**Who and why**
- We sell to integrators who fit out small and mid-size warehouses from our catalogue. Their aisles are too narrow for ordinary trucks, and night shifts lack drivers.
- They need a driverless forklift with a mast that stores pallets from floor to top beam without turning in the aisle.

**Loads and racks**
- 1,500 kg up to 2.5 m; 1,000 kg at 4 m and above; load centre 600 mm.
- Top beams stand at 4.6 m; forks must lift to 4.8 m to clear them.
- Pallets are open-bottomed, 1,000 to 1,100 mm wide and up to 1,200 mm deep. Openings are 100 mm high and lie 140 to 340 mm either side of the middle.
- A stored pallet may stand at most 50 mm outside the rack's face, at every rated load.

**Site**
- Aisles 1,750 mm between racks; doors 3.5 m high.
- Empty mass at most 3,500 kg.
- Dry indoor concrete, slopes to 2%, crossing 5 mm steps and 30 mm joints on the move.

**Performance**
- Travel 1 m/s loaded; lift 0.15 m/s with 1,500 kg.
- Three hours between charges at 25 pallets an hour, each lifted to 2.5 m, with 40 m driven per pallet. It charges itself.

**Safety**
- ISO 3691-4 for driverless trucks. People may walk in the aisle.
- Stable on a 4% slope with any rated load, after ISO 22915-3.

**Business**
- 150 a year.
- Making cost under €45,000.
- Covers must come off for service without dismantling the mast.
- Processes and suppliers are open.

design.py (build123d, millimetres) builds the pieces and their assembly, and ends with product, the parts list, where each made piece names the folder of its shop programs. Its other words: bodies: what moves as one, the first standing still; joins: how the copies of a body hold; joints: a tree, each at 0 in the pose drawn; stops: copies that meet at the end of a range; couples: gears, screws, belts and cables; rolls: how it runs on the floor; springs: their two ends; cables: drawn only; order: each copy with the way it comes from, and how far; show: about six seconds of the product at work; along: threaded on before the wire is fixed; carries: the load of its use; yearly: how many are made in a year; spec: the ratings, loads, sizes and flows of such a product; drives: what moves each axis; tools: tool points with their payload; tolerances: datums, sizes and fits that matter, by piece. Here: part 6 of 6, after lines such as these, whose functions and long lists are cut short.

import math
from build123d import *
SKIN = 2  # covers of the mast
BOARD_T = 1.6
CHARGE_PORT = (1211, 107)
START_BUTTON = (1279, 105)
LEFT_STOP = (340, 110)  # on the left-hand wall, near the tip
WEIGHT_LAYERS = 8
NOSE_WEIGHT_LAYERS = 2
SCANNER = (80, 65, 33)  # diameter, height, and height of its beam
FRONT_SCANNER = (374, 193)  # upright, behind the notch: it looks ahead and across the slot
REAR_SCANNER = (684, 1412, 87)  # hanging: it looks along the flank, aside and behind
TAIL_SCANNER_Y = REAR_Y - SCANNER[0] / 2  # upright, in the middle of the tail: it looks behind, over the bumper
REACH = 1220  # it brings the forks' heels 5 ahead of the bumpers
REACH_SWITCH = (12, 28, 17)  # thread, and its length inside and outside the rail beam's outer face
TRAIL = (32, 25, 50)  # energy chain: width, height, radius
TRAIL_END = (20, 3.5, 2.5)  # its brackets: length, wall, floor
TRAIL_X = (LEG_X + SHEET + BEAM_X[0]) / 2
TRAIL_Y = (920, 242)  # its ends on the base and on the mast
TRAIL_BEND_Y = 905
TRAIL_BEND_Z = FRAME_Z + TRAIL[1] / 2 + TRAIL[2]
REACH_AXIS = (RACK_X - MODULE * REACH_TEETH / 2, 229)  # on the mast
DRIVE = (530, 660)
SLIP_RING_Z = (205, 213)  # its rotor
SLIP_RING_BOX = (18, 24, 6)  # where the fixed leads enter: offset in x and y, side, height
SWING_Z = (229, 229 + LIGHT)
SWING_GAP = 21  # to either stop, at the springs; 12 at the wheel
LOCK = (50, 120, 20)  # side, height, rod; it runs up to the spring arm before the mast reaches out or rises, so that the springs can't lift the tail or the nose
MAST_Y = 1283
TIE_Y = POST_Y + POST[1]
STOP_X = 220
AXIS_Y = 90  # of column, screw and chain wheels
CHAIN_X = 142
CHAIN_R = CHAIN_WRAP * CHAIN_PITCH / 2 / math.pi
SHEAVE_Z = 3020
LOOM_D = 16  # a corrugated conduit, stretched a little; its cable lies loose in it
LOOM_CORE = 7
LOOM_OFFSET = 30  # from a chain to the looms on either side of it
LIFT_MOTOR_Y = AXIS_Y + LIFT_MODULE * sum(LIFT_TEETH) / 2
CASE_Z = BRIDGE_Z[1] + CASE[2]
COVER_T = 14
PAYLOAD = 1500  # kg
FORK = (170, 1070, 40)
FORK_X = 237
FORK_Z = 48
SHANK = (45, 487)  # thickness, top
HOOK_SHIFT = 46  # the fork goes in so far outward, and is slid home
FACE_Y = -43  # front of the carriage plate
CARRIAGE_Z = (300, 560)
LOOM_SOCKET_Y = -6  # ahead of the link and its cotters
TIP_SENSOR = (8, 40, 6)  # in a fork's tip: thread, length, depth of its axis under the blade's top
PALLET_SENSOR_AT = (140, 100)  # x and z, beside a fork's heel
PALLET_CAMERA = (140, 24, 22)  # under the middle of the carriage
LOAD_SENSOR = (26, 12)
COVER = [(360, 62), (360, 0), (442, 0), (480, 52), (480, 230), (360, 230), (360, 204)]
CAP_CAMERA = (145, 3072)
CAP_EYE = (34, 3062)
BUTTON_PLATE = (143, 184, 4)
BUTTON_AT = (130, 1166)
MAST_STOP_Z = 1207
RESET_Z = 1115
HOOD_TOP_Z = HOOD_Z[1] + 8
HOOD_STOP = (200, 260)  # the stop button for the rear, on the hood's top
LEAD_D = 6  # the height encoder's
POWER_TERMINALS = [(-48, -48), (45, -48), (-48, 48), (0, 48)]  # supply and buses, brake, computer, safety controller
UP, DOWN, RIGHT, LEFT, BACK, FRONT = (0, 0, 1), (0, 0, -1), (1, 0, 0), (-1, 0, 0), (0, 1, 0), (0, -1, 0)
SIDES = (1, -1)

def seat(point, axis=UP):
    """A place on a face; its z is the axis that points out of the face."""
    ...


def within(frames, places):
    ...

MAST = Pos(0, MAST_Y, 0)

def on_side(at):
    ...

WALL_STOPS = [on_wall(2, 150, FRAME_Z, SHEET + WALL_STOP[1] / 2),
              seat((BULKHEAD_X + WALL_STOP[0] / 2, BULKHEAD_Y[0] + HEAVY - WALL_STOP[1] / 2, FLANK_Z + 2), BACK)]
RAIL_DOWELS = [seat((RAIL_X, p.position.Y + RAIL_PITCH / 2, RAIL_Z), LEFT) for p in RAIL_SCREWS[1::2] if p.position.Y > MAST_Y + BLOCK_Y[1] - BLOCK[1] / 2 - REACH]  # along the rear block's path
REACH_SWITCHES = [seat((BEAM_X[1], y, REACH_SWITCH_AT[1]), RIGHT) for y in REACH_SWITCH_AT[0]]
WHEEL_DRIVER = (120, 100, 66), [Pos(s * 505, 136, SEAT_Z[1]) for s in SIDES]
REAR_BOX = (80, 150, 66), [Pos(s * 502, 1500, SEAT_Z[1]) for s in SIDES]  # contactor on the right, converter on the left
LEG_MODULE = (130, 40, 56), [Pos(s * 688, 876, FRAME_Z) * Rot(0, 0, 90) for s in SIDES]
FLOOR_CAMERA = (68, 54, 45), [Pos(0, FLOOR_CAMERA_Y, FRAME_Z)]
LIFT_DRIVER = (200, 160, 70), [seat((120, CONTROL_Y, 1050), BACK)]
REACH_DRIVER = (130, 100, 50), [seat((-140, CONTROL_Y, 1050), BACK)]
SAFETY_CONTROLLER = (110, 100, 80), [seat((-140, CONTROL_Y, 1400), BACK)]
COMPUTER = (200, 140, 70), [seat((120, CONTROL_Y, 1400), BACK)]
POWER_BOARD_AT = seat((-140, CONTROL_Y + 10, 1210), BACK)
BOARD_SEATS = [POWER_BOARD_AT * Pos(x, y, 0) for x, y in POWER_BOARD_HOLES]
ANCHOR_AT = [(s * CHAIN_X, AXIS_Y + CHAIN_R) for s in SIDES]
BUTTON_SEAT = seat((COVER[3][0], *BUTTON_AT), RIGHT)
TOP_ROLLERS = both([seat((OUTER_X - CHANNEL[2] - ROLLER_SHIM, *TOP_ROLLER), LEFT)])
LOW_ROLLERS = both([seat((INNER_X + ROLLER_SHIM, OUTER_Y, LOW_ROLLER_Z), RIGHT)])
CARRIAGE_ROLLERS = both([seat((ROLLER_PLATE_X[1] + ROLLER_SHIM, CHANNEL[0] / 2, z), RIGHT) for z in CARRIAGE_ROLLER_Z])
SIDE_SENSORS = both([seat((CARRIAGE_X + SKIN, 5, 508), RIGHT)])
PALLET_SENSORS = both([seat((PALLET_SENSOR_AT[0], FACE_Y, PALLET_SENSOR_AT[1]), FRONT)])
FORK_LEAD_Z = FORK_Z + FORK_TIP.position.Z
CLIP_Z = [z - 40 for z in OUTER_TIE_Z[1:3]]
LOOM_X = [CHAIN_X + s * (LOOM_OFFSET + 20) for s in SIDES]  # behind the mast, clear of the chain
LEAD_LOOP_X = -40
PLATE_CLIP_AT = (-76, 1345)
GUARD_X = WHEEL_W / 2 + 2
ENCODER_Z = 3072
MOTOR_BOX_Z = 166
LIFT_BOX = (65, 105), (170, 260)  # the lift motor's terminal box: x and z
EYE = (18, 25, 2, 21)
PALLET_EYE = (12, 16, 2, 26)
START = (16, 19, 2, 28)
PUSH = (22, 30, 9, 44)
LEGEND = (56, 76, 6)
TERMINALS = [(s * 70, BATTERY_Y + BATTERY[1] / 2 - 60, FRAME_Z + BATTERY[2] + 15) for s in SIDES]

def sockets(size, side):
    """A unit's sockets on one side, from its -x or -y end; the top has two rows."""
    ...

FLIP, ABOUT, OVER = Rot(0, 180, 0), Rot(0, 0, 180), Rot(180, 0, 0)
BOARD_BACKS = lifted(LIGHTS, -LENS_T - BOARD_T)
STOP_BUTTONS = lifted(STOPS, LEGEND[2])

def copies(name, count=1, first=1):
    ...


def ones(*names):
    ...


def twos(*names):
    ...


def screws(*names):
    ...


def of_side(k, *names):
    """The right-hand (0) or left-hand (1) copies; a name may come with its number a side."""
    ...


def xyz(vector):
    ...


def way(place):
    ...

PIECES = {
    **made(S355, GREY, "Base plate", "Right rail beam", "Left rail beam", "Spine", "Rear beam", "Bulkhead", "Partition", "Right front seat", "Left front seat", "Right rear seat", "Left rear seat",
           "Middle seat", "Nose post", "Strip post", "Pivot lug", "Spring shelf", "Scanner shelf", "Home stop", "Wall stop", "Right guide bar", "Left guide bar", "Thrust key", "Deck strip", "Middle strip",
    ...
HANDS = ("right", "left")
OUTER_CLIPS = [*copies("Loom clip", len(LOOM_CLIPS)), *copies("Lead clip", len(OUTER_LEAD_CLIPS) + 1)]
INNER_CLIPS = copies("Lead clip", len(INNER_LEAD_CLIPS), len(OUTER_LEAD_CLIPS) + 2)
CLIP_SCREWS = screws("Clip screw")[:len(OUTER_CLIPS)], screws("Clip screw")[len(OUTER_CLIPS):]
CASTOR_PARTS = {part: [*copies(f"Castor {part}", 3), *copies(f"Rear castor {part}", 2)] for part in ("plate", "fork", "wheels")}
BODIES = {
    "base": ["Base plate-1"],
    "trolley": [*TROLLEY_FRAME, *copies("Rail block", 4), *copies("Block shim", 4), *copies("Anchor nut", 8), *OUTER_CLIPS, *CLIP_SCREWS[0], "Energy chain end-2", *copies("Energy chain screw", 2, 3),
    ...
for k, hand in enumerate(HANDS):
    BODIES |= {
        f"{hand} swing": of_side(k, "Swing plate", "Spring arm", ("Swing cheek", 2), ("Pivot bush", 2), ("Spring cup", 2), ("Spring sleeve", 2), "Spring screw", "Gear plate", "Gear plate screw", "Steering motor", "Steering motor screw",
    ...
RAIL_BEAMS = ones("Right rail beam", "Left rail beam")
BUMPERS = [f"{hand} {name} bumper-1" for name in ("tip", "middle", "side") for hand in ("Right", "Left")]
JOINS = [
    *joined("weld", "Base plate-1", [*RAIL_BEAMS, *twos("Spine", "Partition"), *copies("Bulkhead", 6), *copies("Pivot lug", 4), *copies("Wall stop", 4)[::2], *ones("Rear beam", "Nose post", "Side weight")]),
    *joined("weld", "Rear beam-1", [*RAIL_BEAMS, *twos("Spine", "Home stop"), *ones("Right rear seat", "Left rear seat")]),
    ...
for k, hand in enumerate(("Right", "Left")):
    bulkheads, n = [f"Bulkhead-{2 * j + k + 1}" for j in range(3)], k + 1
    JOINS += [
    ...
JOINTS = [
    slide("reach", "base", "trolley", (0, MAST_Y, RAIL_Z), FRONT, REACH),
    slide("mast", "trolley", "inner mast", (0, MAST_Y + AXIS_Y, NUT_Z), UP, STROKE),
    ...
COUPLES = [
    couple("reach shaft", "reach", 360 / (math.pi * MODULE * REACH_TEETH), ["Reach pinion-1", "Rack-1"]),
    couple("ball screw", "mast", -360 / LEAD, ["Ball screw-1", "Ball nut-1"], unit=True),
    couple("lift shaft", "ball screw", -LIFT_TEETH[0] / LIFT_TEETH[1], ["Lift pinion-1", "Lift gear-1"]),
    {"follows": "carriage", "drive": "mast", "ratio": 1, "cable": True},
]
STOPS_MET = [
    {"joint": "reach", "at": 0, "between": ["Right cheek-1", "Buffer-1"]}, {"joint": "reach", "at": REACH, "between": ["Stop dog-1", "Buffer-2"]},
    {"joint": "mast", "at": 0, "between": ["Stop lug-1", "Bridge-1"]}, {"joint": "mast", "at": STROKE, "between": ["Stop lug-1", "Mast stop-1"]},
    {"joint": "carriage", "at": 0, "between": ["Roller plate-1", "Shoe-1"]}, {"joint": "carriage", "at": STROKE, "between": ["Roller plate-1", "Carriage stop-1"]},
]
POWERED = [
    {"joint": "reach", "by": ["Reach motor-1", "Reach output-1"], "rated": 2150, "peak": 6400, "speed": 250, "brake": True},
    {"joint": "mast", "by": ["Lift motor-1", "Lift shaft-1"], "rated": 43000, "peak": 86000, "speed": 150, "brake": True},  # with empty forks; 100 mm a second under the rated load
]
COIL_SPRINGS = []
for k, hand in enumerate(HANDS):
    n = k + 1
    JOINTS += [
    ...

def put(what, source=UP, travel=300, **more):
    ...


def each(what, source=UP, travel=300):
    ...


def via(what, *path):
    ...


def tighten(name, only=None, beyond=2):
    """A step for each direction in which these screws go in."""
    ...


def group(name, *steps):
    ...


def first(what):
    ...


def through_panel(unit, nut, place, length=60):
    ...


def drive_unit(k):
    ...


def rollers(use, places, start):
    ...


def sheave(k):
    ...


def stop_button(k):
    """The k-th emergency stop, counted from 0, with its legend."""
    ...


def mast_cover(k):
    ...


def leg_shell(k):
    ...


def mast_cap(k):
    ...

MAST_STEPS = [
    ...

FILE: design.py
    group("carriage", first("Carriage plate-1"), put(ones("Carriage head", "Centre panel"), FRONT, 30), put([*twos("Roller plate", "Carriage side", "Chain clamp")], BACK, 130), put("Ledge-1", UP, 20),
          *[via(f"Fork-{k}", (s * HOOK_SHIFT, 0, 0), (0, -60, 0)) for k, s in enumerate(SIDES, 1)], *tighten("Fork screw"), *rollers("Carriage", CARRIAGE_ROLLERS, 1), put(copies("Loom socket", 4), UP, 15),
          put(twos("Fork tip sensor", "Pallet sensor"), FRONT, 45), put("Pallet camera-1", DOWN, 30), *tighten("Camera screw"), put("Sensor plate-1", RIGHT, 10), put("Sensor plate-2", LEFT, 10),
          *[step for k, place in enumerate(SIDE_SENSORS, 5) for step in through_panel(f"Light sensor-{k}", f"Light sensor nut-{k}", place, 40)]),
    group("inner mast", first("Right inner upright-1"), put("Lip-1", BACK, 20), put(copies("Inner tie", 3), LEFT, 20), put("Lip-2", LEFT, 20), put("Left inner upright-1", FRONT, 20),
          put("Top bridge-1", UP, 20), put(twos("Stop lug"), BACK, 20), put("Carriage stop-1", LEFT, 40), put("Carriage stop-2", RIGHT, 40), put(copies("Tie block", 4), FRONT, 140),
          put("@column", FRONT, 150), put(twos("Tie plate"), FRONT, 80), *tighten("Tie screw"), put("Height encoder-1", FRONT, 100), *tighten("Encoder screw"),
          *sheave(0), *sheave(1), *tighten("Axle screw"), *rollers("Mast", LOW_ROLLERS, 3),
          put(INNER_CLIPS, BACK, 20), *tighten("Clip screw", CLIP_SCREWS[1]),
          put("@carriage", DOWN, 520), put(twos("Shoe"), DOWN, 20), *tighten("Shoe screw")),
    put("@inner mast", UP, 3050), *tighten("Column screw"), *[{"put": [copy], "in_place": "threaded"} for copy in twos("Chain")],
    *[group(f"{hand} top roller", first(f"Roller bracket-{k + 1}"), *rollers("Mast", [TOP_ROLLERS[k]], k + 1), put(f"Wear pad-{k + 1}", (LEFT, RIGHT)[k], 10),
            *tighten("Wear pad screw", of_side(k, "Wear pad screw"))) for k, hand in enumerate(HANDS)],
    *[put(f"@{hand} top roller", UP, 200) for hand in HANDS], *tighten("Roller bracket screw", beyond=55), put(twos("Mast stop"), UP, 300), *tighten("Mast stop screw"),
    group("control plate", first("Control plate-1"), put(OUTER_CLIPS[-1], FRONT, 20), *tighten("Clip screw", CLIP_SCREWS[0][-1:])),
    put("@control plate", BACK, 100), *tighten("Control plate screw"), put(twos("Lead grommet", "Loom grommet"), BACK, 100),
    put([*ones("Lift driver", "Reach driver", "Safety controller", "Computer", "Brake resistor"), *copies("Standoff", len(BOARD_SEATS))], BACK, 100),
    *tighten("Mast unit screw"), put("Power board-1", BACK, 100), *tighten("Board screw"), put("Back panel-1", BACK, 100),
    group("hood", first("Hood-1"), *stop_button(4)), put("@hood", BACK, 150), *tighten("Hood screw"),
]
ORDER = [
    first("Base plate-1"), put("Rear beam-1"), put([*RAIL_BEAMS, *twos("Spine"), "Nose post-1"]), put([*copies("Bulkhead", 6), *twos("Partition", "Home stop"), "Side weight-1"]), put(twos("Scanner shelf")),
    put(ones("Right front seat", "Left front seat", "Right rear seat", "Left rear seat", "Middle seat")), put([*copies("Pivot lug", 4), *twos("Spring shelf"), "Strip post-1", *copies("Wall stop", 2 * len(WALL_STOPS))]),
    *[put(parts, DOWN, 170) for parts in zip(*CASTOR_PARTS.values())], *tighten("Castor screw"),
    *drive_unit(0), *drive_unit(1),
    *[put([f"Counterweight-{k}", f"Counterweight-{k + WEIGHT_LAYERS}", f"Middle counterweight-{k}"]) for k in range(1, WEIGHT_LAYERS + 1)], put(copies("Weight washer", 6)), *tighten("Counterweight screw"),
    *each(copies("Nose weight", NOSE_WEIGHT_LAYERS)), *tighten("Nose weight screw"),
    put(copies("Safety scanner", 2, 3), DOWN, 80), *tighten("Rear scanner screw"), put("Safety scanner-5", BACK, 100), *tighten("Tail scanner screw"),
    put([*ones("Battery", "Floor camera", "Contactor box", "Converter", "Energy chain end"), *twos("Wheel driver", "Leg module")]), *tighten("Battery screw"), *tighten("Base unit screw"),
    *tighten("Energy chain screw", twos("Energy chain screw")), put("Floor light-5", RIGHT, 60), put("Floor light-6", LEFT, 60),
    put(ones("Right slot panel", "Left slot panel")), *tighten("Slot panel screw"), put(copies("Buffer", 4)[::2], FRONT, 30), put(twos("Reach switch"), LEFT, 50), put(twos("Reach switch nut"), RIGHT, 20),
    put("Rail-1", LEFT, 60), put("Rail-2", RIGHT, 60), *tighten("Rail screw", beyond=25),
    *[put(of_side(k, ("Rail dowel", len(RAIL_DOWELS))), source, 60) for k, source in enumerate((LEFT, RIGHT))],
    put("Rail tape-1", LEFT, 60), put("Rail tape-2", RIGHT, 60), put(ones("Right tail weight", "Left tail weight")), *tighten("Tail weight screw"),
    put([*twos("Deck strip"), *ones("Right guide bar", "Left guide bar", "Middle strip")], UP, 30), *tighten("Strip screw"),
    group("mast", *MAST_STEPS), put("@mast", FRONT, 1700),
    *[step for k, hand in enumerate(HANDS) for step in (group(f"{hand} rail stop", first(f"Rail stop-{k + 1}"), put(f"Buffer-{2 * k + 2}", BACK, 20)), put(f"@{hand} rail stop", (LEFT, RIGHT)[k], 60))],
    *tighten("Rail stop screw"), put(twos("Safety scanner"), FRONT), *tighten("Front scanner screw"),
    via("Rack-1", (6, 0, 0), (0, -1650, 0)), via(screws("Rack screw"), (0, 0, 90), (0, -1650, 0)), put(twos("Outward liner", "Inward liner"), FRONT, 170), *tighten("Liner screw"),
    *mast_cover(0), *mast_cover(1), *tighten("Cover screw"), *tighten("Button plate screw"),
    *mast_cap(0), *mast_cap(1), *tighten("Cap screw"),
    group("middle shell", first("Middle shell-1"), put("Middle nose-1", FRONT, 20)), put("@middle shell", FRONT, 1650), *leg_shell(0), *leg_shell(1), put("Rear cover-1", BACK, 50),
    put(copies("Guide foot", 4), UP, 20), *tighten("Guide foot screw"), put([*copies("Pallet guide", 3), "Ported guide-1"], UP, 20), *tighten("Guide screw"), *tighten("Shell screw"), *tighten("Tip screw"),
    put(BUMPERS[:4], FRONT), put("Right side bumper-1", RIGHT, 800), put("Left side bumper-1", LEFT, 800),
    put(copies("Floor light", 2), RIGHT, 60), put(copies("Floor light", 2, 3), LEFT, 60),
]


def lead(d, colour, *route):
    """A cable along corners that are rounded at over three diameters. A body's name stands before its corners; those on the mast count from its datum."""
    corners, body = [], None
    for item in route:
        if isinstance(item, str):
            body = item
        else:
            corners.append((body, Vector(*item) + Vector(0, MAST_Y * (body in ("trolley", "inner mast", "carriage")), 0)))
    ways = [(b - a).normalized() for (_, a), (_, b) in zip(corners, corners[1:])]
    through = [(*corners[0], ways[0])]
    for (body, corner), before, after in zip(corners[1:], ways, ways[1:]):
        setback = 3.1 * d * math.tan(math.radians(before.get_angle(after)) / 2)
        through += [(body, corner - before * setback, before), (body, corner + after * setback, after)][:2 if setback > 0.5 else 1]
    return {"d": d, "finish": f"{colour} plastic", "through": [[body, xyz(point), xyz(heading)] for body, point, heading in [*through, (*corners[-1], ways[-1])]]}


def both_sides(*cables):
    flip = lambda v: [-v[0], *v[1:]]
    return [*cables, *[{**c, "through": [[body.replace("right", "left"), flip(point), flip(heading)] for body, point, heading in c["through"]]} for c in cables]]


def out_of(place, length):
    return [tuple(place.position), tuple((place * Pos(0, 0, length)).position)]


def into(place, length):
    return out_of(place, length)[::-1]


def port(unit, side, k, copy=0):
    return unit[1][copy] * sockets(unit[0], side)[k]


def behind(place, depth):
    return place * Pos(0, 0, -depth) * OVER


def terminal(k):
    """A terminal block on the power board."""
    return POWER_BOARD_AT * seat((*POWER_TERMINALS[k], BOARD_T + 5), BACK if POWER_TERMINALS[k][1] > 0 else FRONT)


def trailing(d, colour, x, radius, down, up, start, *end):
    """From a port, down and through the rail beam, round the energy chain's loop at a radius, under the cheek's corner to the point up, and up past the bridge."""
    low, high, (leg_x, leg_y) = TRAIL_BEND_Z - radius, TRAIL_BEND_Z + radius, down
    before = lead(d, colour, "base", *start, (leg_x, leg_y, start[-1][2]), (leg_x, leg_y, low), (x, leg_y, low), (x, TRAIL_Y[0], low))
    after = lead(d, colour, "trolley", (x, TRAIL_Y[1] - TRAIL_END[0] / 2, high), (x, up[1], high), (x, *up[1:]), up, *end)
    return {**before, "through": [*before["through"], *trail_loop(x, radius), *after["through"]]}


def trail_loop(x, radius):
    return [["base", xyz((x, TRAIL_BEND_Y - radius * math.sin(a), TRAIL_BEND_Z - radius * math.cos(a))), xyz((0, -math.cos(a), math.sin(a)))] for a in (k * math.pi / 4 for k in range(5))]


def energy_chain():
    radius, end = TRAIL[2], TRAIL_END[0] / 2
    return {"d": TRAIL[1], "finish": "black plastic", "through": [["base", [TRAIL_X, TRAIL_Y[0] - end, TRAIL_BEND_Z - radius], list(FRONT)], *trail_loop(TRAIL_X, radius),
                                                                  ["trolley", [TRAIL_X, MAST_Y + TRAIL_Y[1] - end, TRAIL_BEND_Z + radius], list(BACK)]]}


def travel_leads(k):
    """Over the swing plate to the slip ring; and from its rotor, behind the tyre's guard and through the steering gear, to the motor's box."""
    (x, y), row, z, colour = DRIVE, 6 * k, SWING_Z[1] + 3, "orange" if k else "green"
    (offset, side, _), drop = SLIP_RING_BOX, GUARD_X + SKIN + 5.5
    return [lead(6, colour, "base", *out_of(port(WHEEL_DRIVER, BACK, k + 1), 46 - 7 * k), (x + 14 + row, 228 - row, z), (x + 14 + row, 280, z),
                 "right swing", (x + 14 + row, y - 220, z), (x + offset - 9 + row, y - 130, z), (x + offset - 9 + row, y - offset - side / 2, z)),
            lead(6, colour, "right steering", (x + drop, y + 9 - row, SLIP_RING_Z[0]), (x + drop, y + 9 - row, 185), (x + 100, y + 9 - row, 185), (x + 100, y + 9 - row, MOTOR_BOX_Z))]


def loom(offset, end):
    """A conduit from the carriage over the sheave and down to its lower clip, and the cable from there to a unit behind the mast."""
    x, aside, side = CHAIN_X + offset * LOOM_OFFSET, LOOM_X[offset < 0], math.copysign(1, end.position.X)
    over = [seat((side * x, AXIS_Y - CHAIN_R * math.cos(a), SHEAVE_Z + CHAIN_R * math.sin(a)), (0, math.sin(a), math.cos(a))) for a in (k * math.pi / 4 for k in range(5))]
    rear, clipped, mouth = AXIS_Y + CHAIN_R, TIE_Y - LOOM_D / 2 - 1.5, CLIP_Z[0] - 6
    down = [(x, rear, 2980), (aside, rear, 2915), (aside, clipped, CLIP_Z[1] + 50), (aside, clipped, mouth)]
    conduit = [["carriage", [side * x, MAST_Y + LOOM_SOCKET_Y, CARRIAGE_Z[1] + 14], list(UP)], *[["inner mast", xyz((MAST * p).position), way(p)] for p in over],
               *[["trolley", xyz((side * u, MAST_Y + v, z)), list(DOWN)] for u, v, z in down]]
    return [{"d": LOOM_D, "finish": "#232426 plastic", "through": conduit},
            lead(LOOM_CORE, "grey", "trolley", (side * aside, clipped, mouth), (side * aside, clipped, 1290), *into(end, end.position.Z - 1290))]


def to_module(k, z, *route, copy=0):
    """A thin lead along the side of the leg to the k-th port of its module."""
    end = port(LEG_MODULE, UP, k, copy)
    return lead(4, "grey", "base", *route, *into(end, z - end.position.Z))


def to_socket(x, z, *route):
    """A lead on the carriage, which rises from z into the socket of a loom."""
    return lead(4, "grey", "carriage", *route, (x, LOOM_SOCKET_Y, z), (x, LOOM_SOCKET_Y, CARRIAGE_Z[1] - 10))


def out_of_cover(z):
    """From inside the right-hand mast cover, behind the post and through the control plate."""
    return [(400, 189, z), (262, 189, z)]


LIGHT_PLUGS = within(BOARD_BACKS, [seat((0, 6, -3), BACK)])
# Supply rails
#   48 V, 200 A: battery, fuse in the contactor box, main switch, contactor; 35 mm2 to the lift driver, which feeds the reach driver at 25 A; 63 A on 2 x 10 mm2 to each wheel driver.
#     What the battery won't take back from a lowered load, the lift driver's chopper burns in the brake resistor.
#   48 V, 15 A, ahead of the contactor: converter.
#   58 V, 40 A: charging block and socket each have their own lead of 2 x 10 mm2, 50 A fuse and two-pole relay in the contactor box. The relays are interlocked,
#     and each closes only once a charger answers on its own lead: the bare contacts stay dead during a charge by cable.
#   24 V, 20 A: converter; one cable to each leg module and one to the power board, which feeds computer, safety controller and lift brake.
#     Each of these has 2 x 0.75 mm2 behind its own 8 A fuse in the converter; the floor camera's has a 2 A fuse.
# Buses: the drives' CAN bus and the safety bus are two twisted pairs in each 24 V cable, and meet in the converter's hub. They reach the mast through the energy chain,
#   and the power board passes them on: CAN to the computer, the safety bus to the safety controller.
# Drives: each travel motor has three cores of 10 mm2 and a cable for brake and encoder to its leg's wheel driver. They pass the steering axis through a slip ring, so that steering moves no lead.
#   Steering and reach motors have one cable each to their drivers.
#   The lift motor has three cores of 35 mm2; its encoder and its brake have a cable each to the lift driver, which frees the brake once the motor holds the load.
#   The lock jacks are on the leg modules. Their current switches are set to stop them at 0.5 kN, so that the braked wheels stay pressed to the floor.
#     The mast reaches out or rises only when both have run up to their spring arms; with a raised load it reaches at 0.05 m/s2.
# Stop circuit, two channels: the five stop buttons, the bumpers and the five scanners reach the safety controller, those of the base over the safety bus: through the leg modules,
#   the wheel drivers (tip bumpers) or the contactor box (middle bumpers). It stops the robot in three ways that share no wire:
#   safe torque off, on two channels in each driver's own cable, for the wheel drivers from their leg modules;
#   the contactor, whose coil the right leg module switches on both poles, and whose mirror contact it reads back;
#   the lift brake's supply, through the power board's two force-guided relays, whose break contacts it reads back before each start.
#   It reads the load sensor under each chain's anchor, and stops the lift if one falls under 0.5 kN (forks landed, a chain broken), if the two differ by a third, or at 10 % over the load that is rated for the forks' height.
#   A limit switch stops only its own axis.
#   The reach slows by its motor's encoder. While a reach switch sees a block, the safety controller allows 50 mm/s toward that end, which the buffers can take, and brakes the reach if it is faster.
# Before the mast reaches out, the robot closes up to the rack: by 30 for a pallet at the height of its base, by 15 for a higher one.
# The reach goes forward only while the pallet camera sees a free bay or the pallet's openings and neither fork's tip sensor sees anything; the pallet sensors report a pallet at both shanks.
# The leg tips' sensors and front lights are on the wheel drivers' ports, the slots' lights on the floor camera's, the other lights on the leg modules; cameras and the carriage's sensors on the computer.
# Leads to a shell's lights, sensors and switches are plugged, and have a spare loop that lets the shell slide off; ties hold the fixed leads; the loops and ties are left out
CABLES = [
    lead(11, "red", "base", TERMINALS[0], (70, 1590, 257), (415, 1590, 257), *into(port(REAR_BOX, LEFT, 6), 24)),
    lead(11, "black", "base", TERMINALS[1], (-70, 1601, 259), (412, 1601, 259), *into(port(REAR_BOX, LEFT, 5), 40)),
    lead(11, "red", "base", *out_of(port(REAR_BOX, FRONT, 1), 43), (600, 1382, 218), (690, 1382, 218), (703, 1200, 216), (703, 1000, 216), (703, 1000, 179)),
    lead(11, "red", "base", (703, 970, 179), (703, 970, 231), (703, 1382, 233), (620, 1382, 233), (550, 1382, 203), (482, 1382, 215), (482, 1425, 237)),
    lead(12, "black", "base", *out_of(port(REAR_BOX, FRONT, 2), 43), (600, 1382, 252), (686, 1382, 252), (686, 330, 252), (682, 238, 228), *into(port(WHEEL_DRIVER, RIGHT, 2), 40)),
    lead(12, "black", "base", *out_of(port(REAR_BOX, LEFT, 4), 40), (414, 1593, 243), (-420, 1592, 243), (-420, 1382, 243), (-600, 1382, 252), (-686, 1382, 252), (-686, 330, 252), (-682, 238, 228),
         *into(port(WHEEL_DRIVER, LEFT, 2, 1), 40)),
    lead(7, "black", "base", *out_of(port(REAR_BOX, LEFT, 3), 58), (404, 1602, 248), (-404, 1602, 248), *into(port(REAR_BOX, RIGHT, 6, 1), 40)),
    lead(12, "red", "base", (717, 1030, 93), (717, 1062, 93), (692, 1130, 196), (692, 1440, 196), (600, 1440, 237), tuple(port(REAR_BOX, RIGHT, 0).position)),
    lead(12, "red", "base", (712, CHARGE_PORT[0], 124), (712, CHARGE_PORT[0], 200), (706, 1340, 202), (706, 1460, 210), (600, 1460, 237), tuple(port(REAR_BOX, RIGHT, 1).position)),
    energy_chain(),
    trailing(11, "red", TRAIL_X - 5.5, TRAIL[2] + 4.5, (415.5, 1386), (271, 287, 84), out_of(port(REAR_BOX, LEFT, 1), 46.5), (271, 287, 840), *into(port(LIFT_DRIVER, FRONT, 0), 50)),

    trailing(11, "black", TRAIL_X + 5.5, TRAIL[2] + 4.5, (427, 1371.5), (259, 287, 72), out_of(port(REAR_BOX, LEFT, 0), 35), (259, 287, 740), *into(port(LIFT_DRIVER, FRONT, 1), 80)),
    trailing(8, "grey", TRAIL_X, TRAIL[2] - 4.5, (404, 1397), (265, 277, 78), [*out_of(port(REAR_BOX, RIGHT, 5, 1), 50), (-412, 1602, 241), (404, 1602, 241)],
             (265, 277, 560), (220, 277, 620), (180, 292, 700), (0, 292, 900), (0, 292, 1100), (-30, 222, 1130), *into(terminal(0), 30)),
    lead(6, "grey", "base", *out_of(port(REAR_BOX, FRONT, 0, 1), 34), (-674, 1391, 205), (-674, 1200, 200), (-674, 950, 200), *into(port(LEG_MODULE, UP, 8, 1), 99)),
    lead(6, "grey", "base", *out_of(port(REAR_BOX, RIGHT, 4, 1), 58), (-405, 1588, 262), (405, 1588, 262), (405, 1394, 262), (674, 1394, 245), (674, 1200, 200), (674, 950, 200), *into(port(LEG_MODULE, UP, 2), 99)),
    lead(5, "yellow", "base", *out_of(port(REAR_BOX, RIGHT, 2), 60), (674, 1440, 190), (674, 1380, 183), (674, 950, 183), *into(port(LEG_MODULE, UP, 3), 82)),
    lead(5, "grey", "base", (-54, TERMINALS[1][1], 250), (-54, 1300, 250), (-82, 1380, 250), (-82, 1587, 252), (-420, 1587, 252), *into(port(REAR_BOX, RIGHT, 3, 1), 30)),
    lead(5, "grey", "base", *out_of(port(FLOOR_CAMERA, UP, 3), 156), (-45, 420, 246), (-86, 1060, 246), (-86, 1180, 246), (-60, 1215, 264), (-75, 1330, 263), (-86, 1400, 261), (-86, 1595, 263), (-415, 1595, 263),
         *into(port(REAR_BOX, RIGHT, 2, 1), 30)),
    lead(4, "grey", "base", (20, -12, 44), (20, -4, 47), (20, 14, 47), (-20, 14, 47), (-20, -4, 47), (-20, -12, 44)),
    lead(4, "grey", "base", (122, 240, 44), (122, 250, 47), (122, 1578, 47), (345, 1578, 47), (345, 1409, 47), (399, 1409, 47), (399, 1409, 192), (565, 1409, 192), (565, 1500, 192), *into(port(REAR_BOX, RIGHT, 3), 23)),
    lead(4, "grey", "base", *out_of(REACH_SWITCHES[0] * Pos(0, 0, REACH_SWITCH[2]), 17), *into(port(WHEEL_DRIVER, LEFT, 2), 17)),
    lead(4, "grey", "base", *out_of(REACH_SWITCHES[1] * Pos(0, 0, REACH_SWITCH[2]), 29), *into(port(REAR_BOX, LEFT, 2), 22)),
    to_module(9, 135, *out_of(behind(STOP_BUTTONS[2], PUSH[3]), 14), (678, 1290, 135)),
    to_module(3, 135, *out_of(behind(STOP_BUTTONS[3], PUSH[3]), 18), (-674, LEFT_STOP[0], 174), (-674, 740, 174), (-688, 800, 135), (-688, 868, 135), copy=1),
    to_module(9, 183, (0, TAIL_SCANNER_Y - SCANNER[0] / 2 - 2, 55), (0, TAIL_SCANNER_Y - SCANNER[0] / 2 - 2, 247.5), (-70, 1585, 247.5), (-402, 1585, 247.5), (-402, 1560, 222), (-402, 1405, 222), (-690, 1405, 222),
              (-690, 1300, 183), (-698, 950, 183), copy=1),
    to_module(10, 125, *out_of(behind(on_side(START_BUTTON), START[3]), 24), (678, 1230, 125)),
    *both_sides(
        *[cable for k in range(4) for cable in travel_leads(k)],
        lead(7, "orange", "base", *out_of(port(WHEEL_DRIVER, RIGHT, 3), 30), (678, 240, 212), "right swing", (682, 395, 212), (682, 395, 150)),
        lead(6, "grey", "base", *out_of(port(WHEEL_DRIVER, RIGHT, 1), 35), (680, 240, 197), (698, 330, 190), *into(port(LEG_MODULE, UP, 0), 89)),
        lead(4, "grey", "base", *out_of(LIGHT_PLUGS[0], 75), *into(port(WHEEL_DRIVER, FRONT, 4), 30)),
        lead(4, "grey", "base", *out_of(LIGHT_PLUGS[4], 20), (660, 200, 200), (605, 122, 215), *into(port(WHEEL_DRIVER, RIGHT, 0), 20)),
        lead(4, "grey", "base", (406, 15, 100), (428, 15, 100), (428, 15, 237), *into(port(WHEEL_DRIVER, FRONT, 1), 30)),
        lead(4, "grey", "base", (440, -12, 44), (440, -4, 48), (438, 12, 48), (438, 12, 237), *into(port(WHEEL_DRIVER, FRONT, 2), 30)),
        lead(4, "grey", "base", (100, 322, 47), (64, 322, 47), (64, 369, 47), (64, 369, 110), *into(port(FLOOR_CAMERA, UP, 2), 20)),
        to_module(1, 200, (732, 450, 47), (686, 450, 47), (686, 450, 180), (708, 500, 200), (708, 800, 200)),
        to_module(4, 124, (732, 1300, 47), (686, 1300, 47), (686, 1130, 47), (686, 1090, 124), (698, 1040, 124)),
        to_module(5, 115, (750, 1080, 44), (738, 1080, 47), (686, 1080, 47), (686, 1040, 115), (698, 1000, 115)),
        to_module(6, 183, (FRONT_SCANNER[0] + 32, FRONT_SCANNER[1] + 24, 55), (436, 243, 47), (671, 243, 47), (671, 320, 47), (671, 320, 183), (671, 780, 183)),
        to_module(7, 158, (DRIVE[0] + LOCK[0] / 2, 861, 158), (580, 847, 158)),
        to_module(8, 165, *out_of(LIGHT_PLUGS[1], 18), (678, 1405, 165)),
        to_module(11, 115, (678, REAR_SCANNER[1] - 39.5, 76), (678, 1200, 76), (678, 1150, 115)),
        to_socket(174, 535, *out_of(behind(SIDE_SENSORS[0], EYE[3]), 28), (255, -9, 535)),
        to_socket(170, 530, (FORK_X, FACE_Y - SHANK[0] - FORK[1] + TIP_SENSOR[1] + 2, FORK_LEAD_Z), (FORK_X, -9, FORK_LEAD_Z), (200, -9, 130), (200, -9, 530)),
        to_socket(114, 535, *out_of(behind(PALLET_SENSORS[0], PALLET_EYE[3]), 13), (PALLET_SENSOR_AT[0], -4, 200), (122, -4, 330), (122, -4, 500)),
    ),
    to_socket(110, 530, (PALLET_CAMERA[0] / 2, -30, 289), (116, -30, 289), (116, -11, 289), (116, -11, 480)),
    lead(4, "grey", "base", (459, 19, 200), (459, 50, 200), *into(port(WHEEL_DRIVER, FRONT, 0), 20)),
    lead(4, "grey", "base", (-386, 15, 208), (-412, 15, 215), (-430, 50, 225), *into(port(WHEEL_DRIVER, FRONT, 4, 1), 20)),
    *[lead(11, "orange", "trolley", *out_of(seat((sum(LIFT_BOX[0]) / 2, LIFT_MOTOR_Y + 16 * k, CASE_Z + COVER_T + LIFT_BOX[1][1])), 40 + 15 * k), *into(port(LIFT_DRIVER, FRONT, 3 + k), 80 - 15 * k)) for k in (-1, 0, 1)],
    lead(10, "white", "trolley", *out_of(port(LIFT_DRIVER, BACK, 0), 40), (238, 240, 1250), (238, 224, 1512), (90, 224, 1512)),
    lead(6, "green", "trolley", (0, LIFT_MOTOR_Y, 800), (0, LIFT_MOTOR_Y, 830), *into(port(LIFT_DRIVER, FRONT, 7), 70)),
    lead(5, "black", "trolley", (-63, LIFT_MOTOR_Y, 740), (-95, LIFT_MOTOR_Y, 740), (-95, 240, 880), *into(port(LIFT_DRIVER, FRONT, 8), 50)),
    lead(5, "black", "trolley", *out_of(terminal(1), 35), (-170, 272, 1127), (-20, 274, 1200), *into(port(LIFT_DRIVER, BACK, 6), 70)),
    lead(8, "orange", "trolley", (*REACH_AXIS, 608), (*REACH_AXIS, 680), *into(port(REACH_DRIVER, FRONT, 5), 70)),
    lead(8, "black", "trolley", *out_of(port(LIFT_DRIVER, RIGHT, 2), 25), *into(port(REACH_DRIVER, LEFT, 1), 25)),
    lead(6, "grey", "trolley", *out_of(port(LIFT_DRIVER, RIGHT, 4), 25), *into(port(REACH_DRIVER, LEFT, 3), 25)),
    lead(6, "grey", "trolley", *out_of(port(LIFT_DRIVER, BACK, 7), 60), *into(port(COMPUTER, FRONT, 7), 60)),
    lead(6, "yellow", "trolley", *out_of(port(SAFETY_CONTROLLER, FRONT, 1), 30), (-100, 282, 1260), *into(port(LIFT_DRIVER, BACK, 8), 45)),
    lead(6, "yellow", "trolley", *out_of(port(SAFETY_CONTROLLER, FRONT, 3), 100), *into(port(REACH_DRIVER, BACK, 2), 25)),
    lead(6, "grey", "trolley", *out_of(terminal(2), 35), (-20, 235, 1300), (-20, 261, 1350), (20, 261, 1350)),
    lead(6, "yellow", "trolley", *out_of(terminal(3), 20), *into(port(SAFETY_CONTROLLER, FRONT, 2), 25)),
    lead(6, "grey", "trolley", *out_of(port(COMPUTER, RIGHT, 3), 30), *into(port(SAFETY_CONTROLLER, LEFT, 2), 30)),
    lead(5, "yellow", "trolley", *out_of(behind(BUTTON_SEAT * Pos(0, MAST_STOP_Z - BUTTON_AT[1], BUTTON_PLATE[2] + LEGEND[2]), PUSH[3]), 46), *out_of_cover(MAST_STOP_Z), (262, 296, MAST_STOP_Z), (-50, 296, MAST_STOP_Z),
         (-50, 271, 1370), (-85, 271, 1370)),
    lead(5, "grey", "trolley", *out_of(behind(BUTTON_SEAT * Pos(0, RESET_Z - BUTTON_AT[1], BUTTON_PLATE[2]), PUSH[3]), 40), *out_of_cover(RESET_Z), (262, 304, RESET_Z), (-40, 304, 1150), (-40, 271, 1390), (-85, 271, 1390)),
    *[lead(5, colour, "trolley", (depth - COVER[3][0], BUTTON_AT[0], z), (-400, BUTTON_AT[0], z), (-400, 189, z), (-262, 189, z), (-262, 240, z), (-x, 271, z + 60), *into(port(SAFETY_CONTROLLER, RIGHT, k), x - 195))
      for colour, depth, z, x, k in (("yellow", PUSH[3] - BUTTON_PLATE[2] - LEGEND[2], MAST_STOP_Z, 272, 1), ("grey", PUSH[3] - BUTTON_PLATE[2], RESET_Z, 282, 2))],
    lead(5, "yellow", "trolley", *out_of(behind(seat((*HOOD_STOP, HOOD_TOP_Z + LEGEND[2])), PUSH[3]), 45), *into(port(SAFETY_CONTROLLER, BACK, 0), 40)),
    *[lead(4, "yellow", "trolley", (x, y + LOAD_SENSOR[0] / 2, 282), (x, 300, 282), (x, 300, 900), (end, 300, 1040), (end, 300, 1475), *into(port(SAFETY_CONTROLLER, BACK, k), 25))
      for (x, y), end, k in zip(ANCHOR_AT, (-120, -140), (1, 2))],
    lead(5, "grey", "trolley", (450, *CAP_CAMERA), (410, *CAP_CAMERA), (410, 145, 1325), *out_of_cover(1325), (262, 261, 1325), *into(port(COMPUTER, LEFT, 2), 42)),
    lead(4, "grey", "trolley", (381, *CAP_EYE), (405, *CAP_EYE), (405, 85, 3040), (405, 85, 1310), *out_of_cover(1310), (262, 275, 1310), (275, 270, 1410), *into(port(COMPUTER, LEFT, 3), 25)),
    lead(5, "grey", "trolley", (-450, *CAP_CAMERA), (-410, *CAP_CAMERA), (-410, 145, 1325), (-400, 189, 1325), (-262, 189, 1325), (-262, 310, 1325), (-14, 310, 1325), *into(port(COMPUTER, RIGHT, 1), 34)),
    lead(4, "grey", "trolley", (-381, *CAP_EYE), (-405, *CAP_EYE), (-405, 85, 3040), (-405, 85, 1310), (-400, 189, 1310), (-262, 189, 1310), (-262, 312, 1310), (-4, 312, 1310), (-4, 312, 1390), *into(port(COMPUTER, RIGHT, 2), 24)),
    lead(4, "grey", "trolley", (-STOP_X, 174, 2829), (-STOP_X, 174, 2800), (-252, 173, 2700), (-252, 170, 1290), (-252, 271, 1290), *into(port(SAFETY_CONTROLLER, RIGHT, 0), 50)),
    lead(LEAD_D, "grey", "inner mast", (0, 92, ENCODER_Z), (0, 144.5, ENCODER_Z), (0, 144.5, 1300), (0, 152, 880),
         "trolley", (LEAD_LOOP_X, 166, 880), (LEAD_LOOP_X, 174.5, 2140), (LEAD_LOOP_X, 174.5, 2240), (0, 174.5, 2240), (0, 174.5, 1465), (PLATE_CLIP_AT[0], 194.5, 1385), (PLATE_CLIP_AT[0], 194.5, 1295),
         (-70, 250, 1295), (-60, 271, 1430), (-85, 271, 1430)),
    {"d": 1, "finish": "steel", "through": [["inner mast", [0, MAST_Y + 27, ENCODER_Z - 30], list(DOWN)], ["carriage", [0, MAST_Y + 27, CARRIAGE_Z[1]], list(DOWN)]]},
    *loom(1, port(COMPUTER, FRONT, 1)), *loom(-1, port(COMPUTER, FRONT, 5)), *loom(1, port(SAFETY_CONTROLLER, FRONT, 4)), *loom(-1, port(SAFETY_CONTROLLER, FRONT, 0)),
]

product = {
    "name": "Very-narrow-aisle pallet robot",
    "yearly": 150,
    "pieces": PIECES,
    "bodies": BODIES,
    "joins": JOINS,
    "tolerances": {"together": [["Steering gear", "Bracket foot"]]},  # their dowels' holes are reamed through both at assembly
    "joints": JOINTS,
    "couples": COUPLES,
    "stops": STOPS_MET,
    "springs": COIL_SPRINGS,
    "drives": POWERED,
    "tools": [{"on": "Fork-1", "at": [0, MAST_Y + FACE_Y - SHANK[0] - 600, FORK_Z + FORK[2]], "payload_kg": PAYLOAD}],  # up to 2.5 m; it falls to 1000 kg at 4 m
    "carries": [{"on": twos("Fork"), "newtons": round(9.81 * PAYLOAD)}],
    "rolls": {"along": list(FRONT), "wheels": [*[[f"{hand} wheel", f"Tyre-{k}"] for k, hand in enumerate(HANDS, 1)],
                                               *[[f"castor wheels {k}", copy] for k, copy in enumerate(CASTOR_PARTS["wheels"], 1)]]},
    "cables": CABLES,
    "order": ORDER,
    "show": [
        {"move": {"roll": 500}, "seconds": 1},
        {"move": {"mast": 650, "right lock": SWING_GAP + 1, "left lock": SWING_GAP + 1}, "seconds": 1},
        {"move": {"reach": REACH}, "seconds": 1.2},
        {"move": {"mast": 1400}, "seconds": 1},
        {"move": {"reach": 0}, "seconds": 1.2},
        {"move": {"mast": 0, "right lock": 0, "left lock": 0, "right steering": 90, "left steering": 90}, "seconds": 1.4},
    ],
    "spec": {"grams": 3285000, "volts": 48},
}
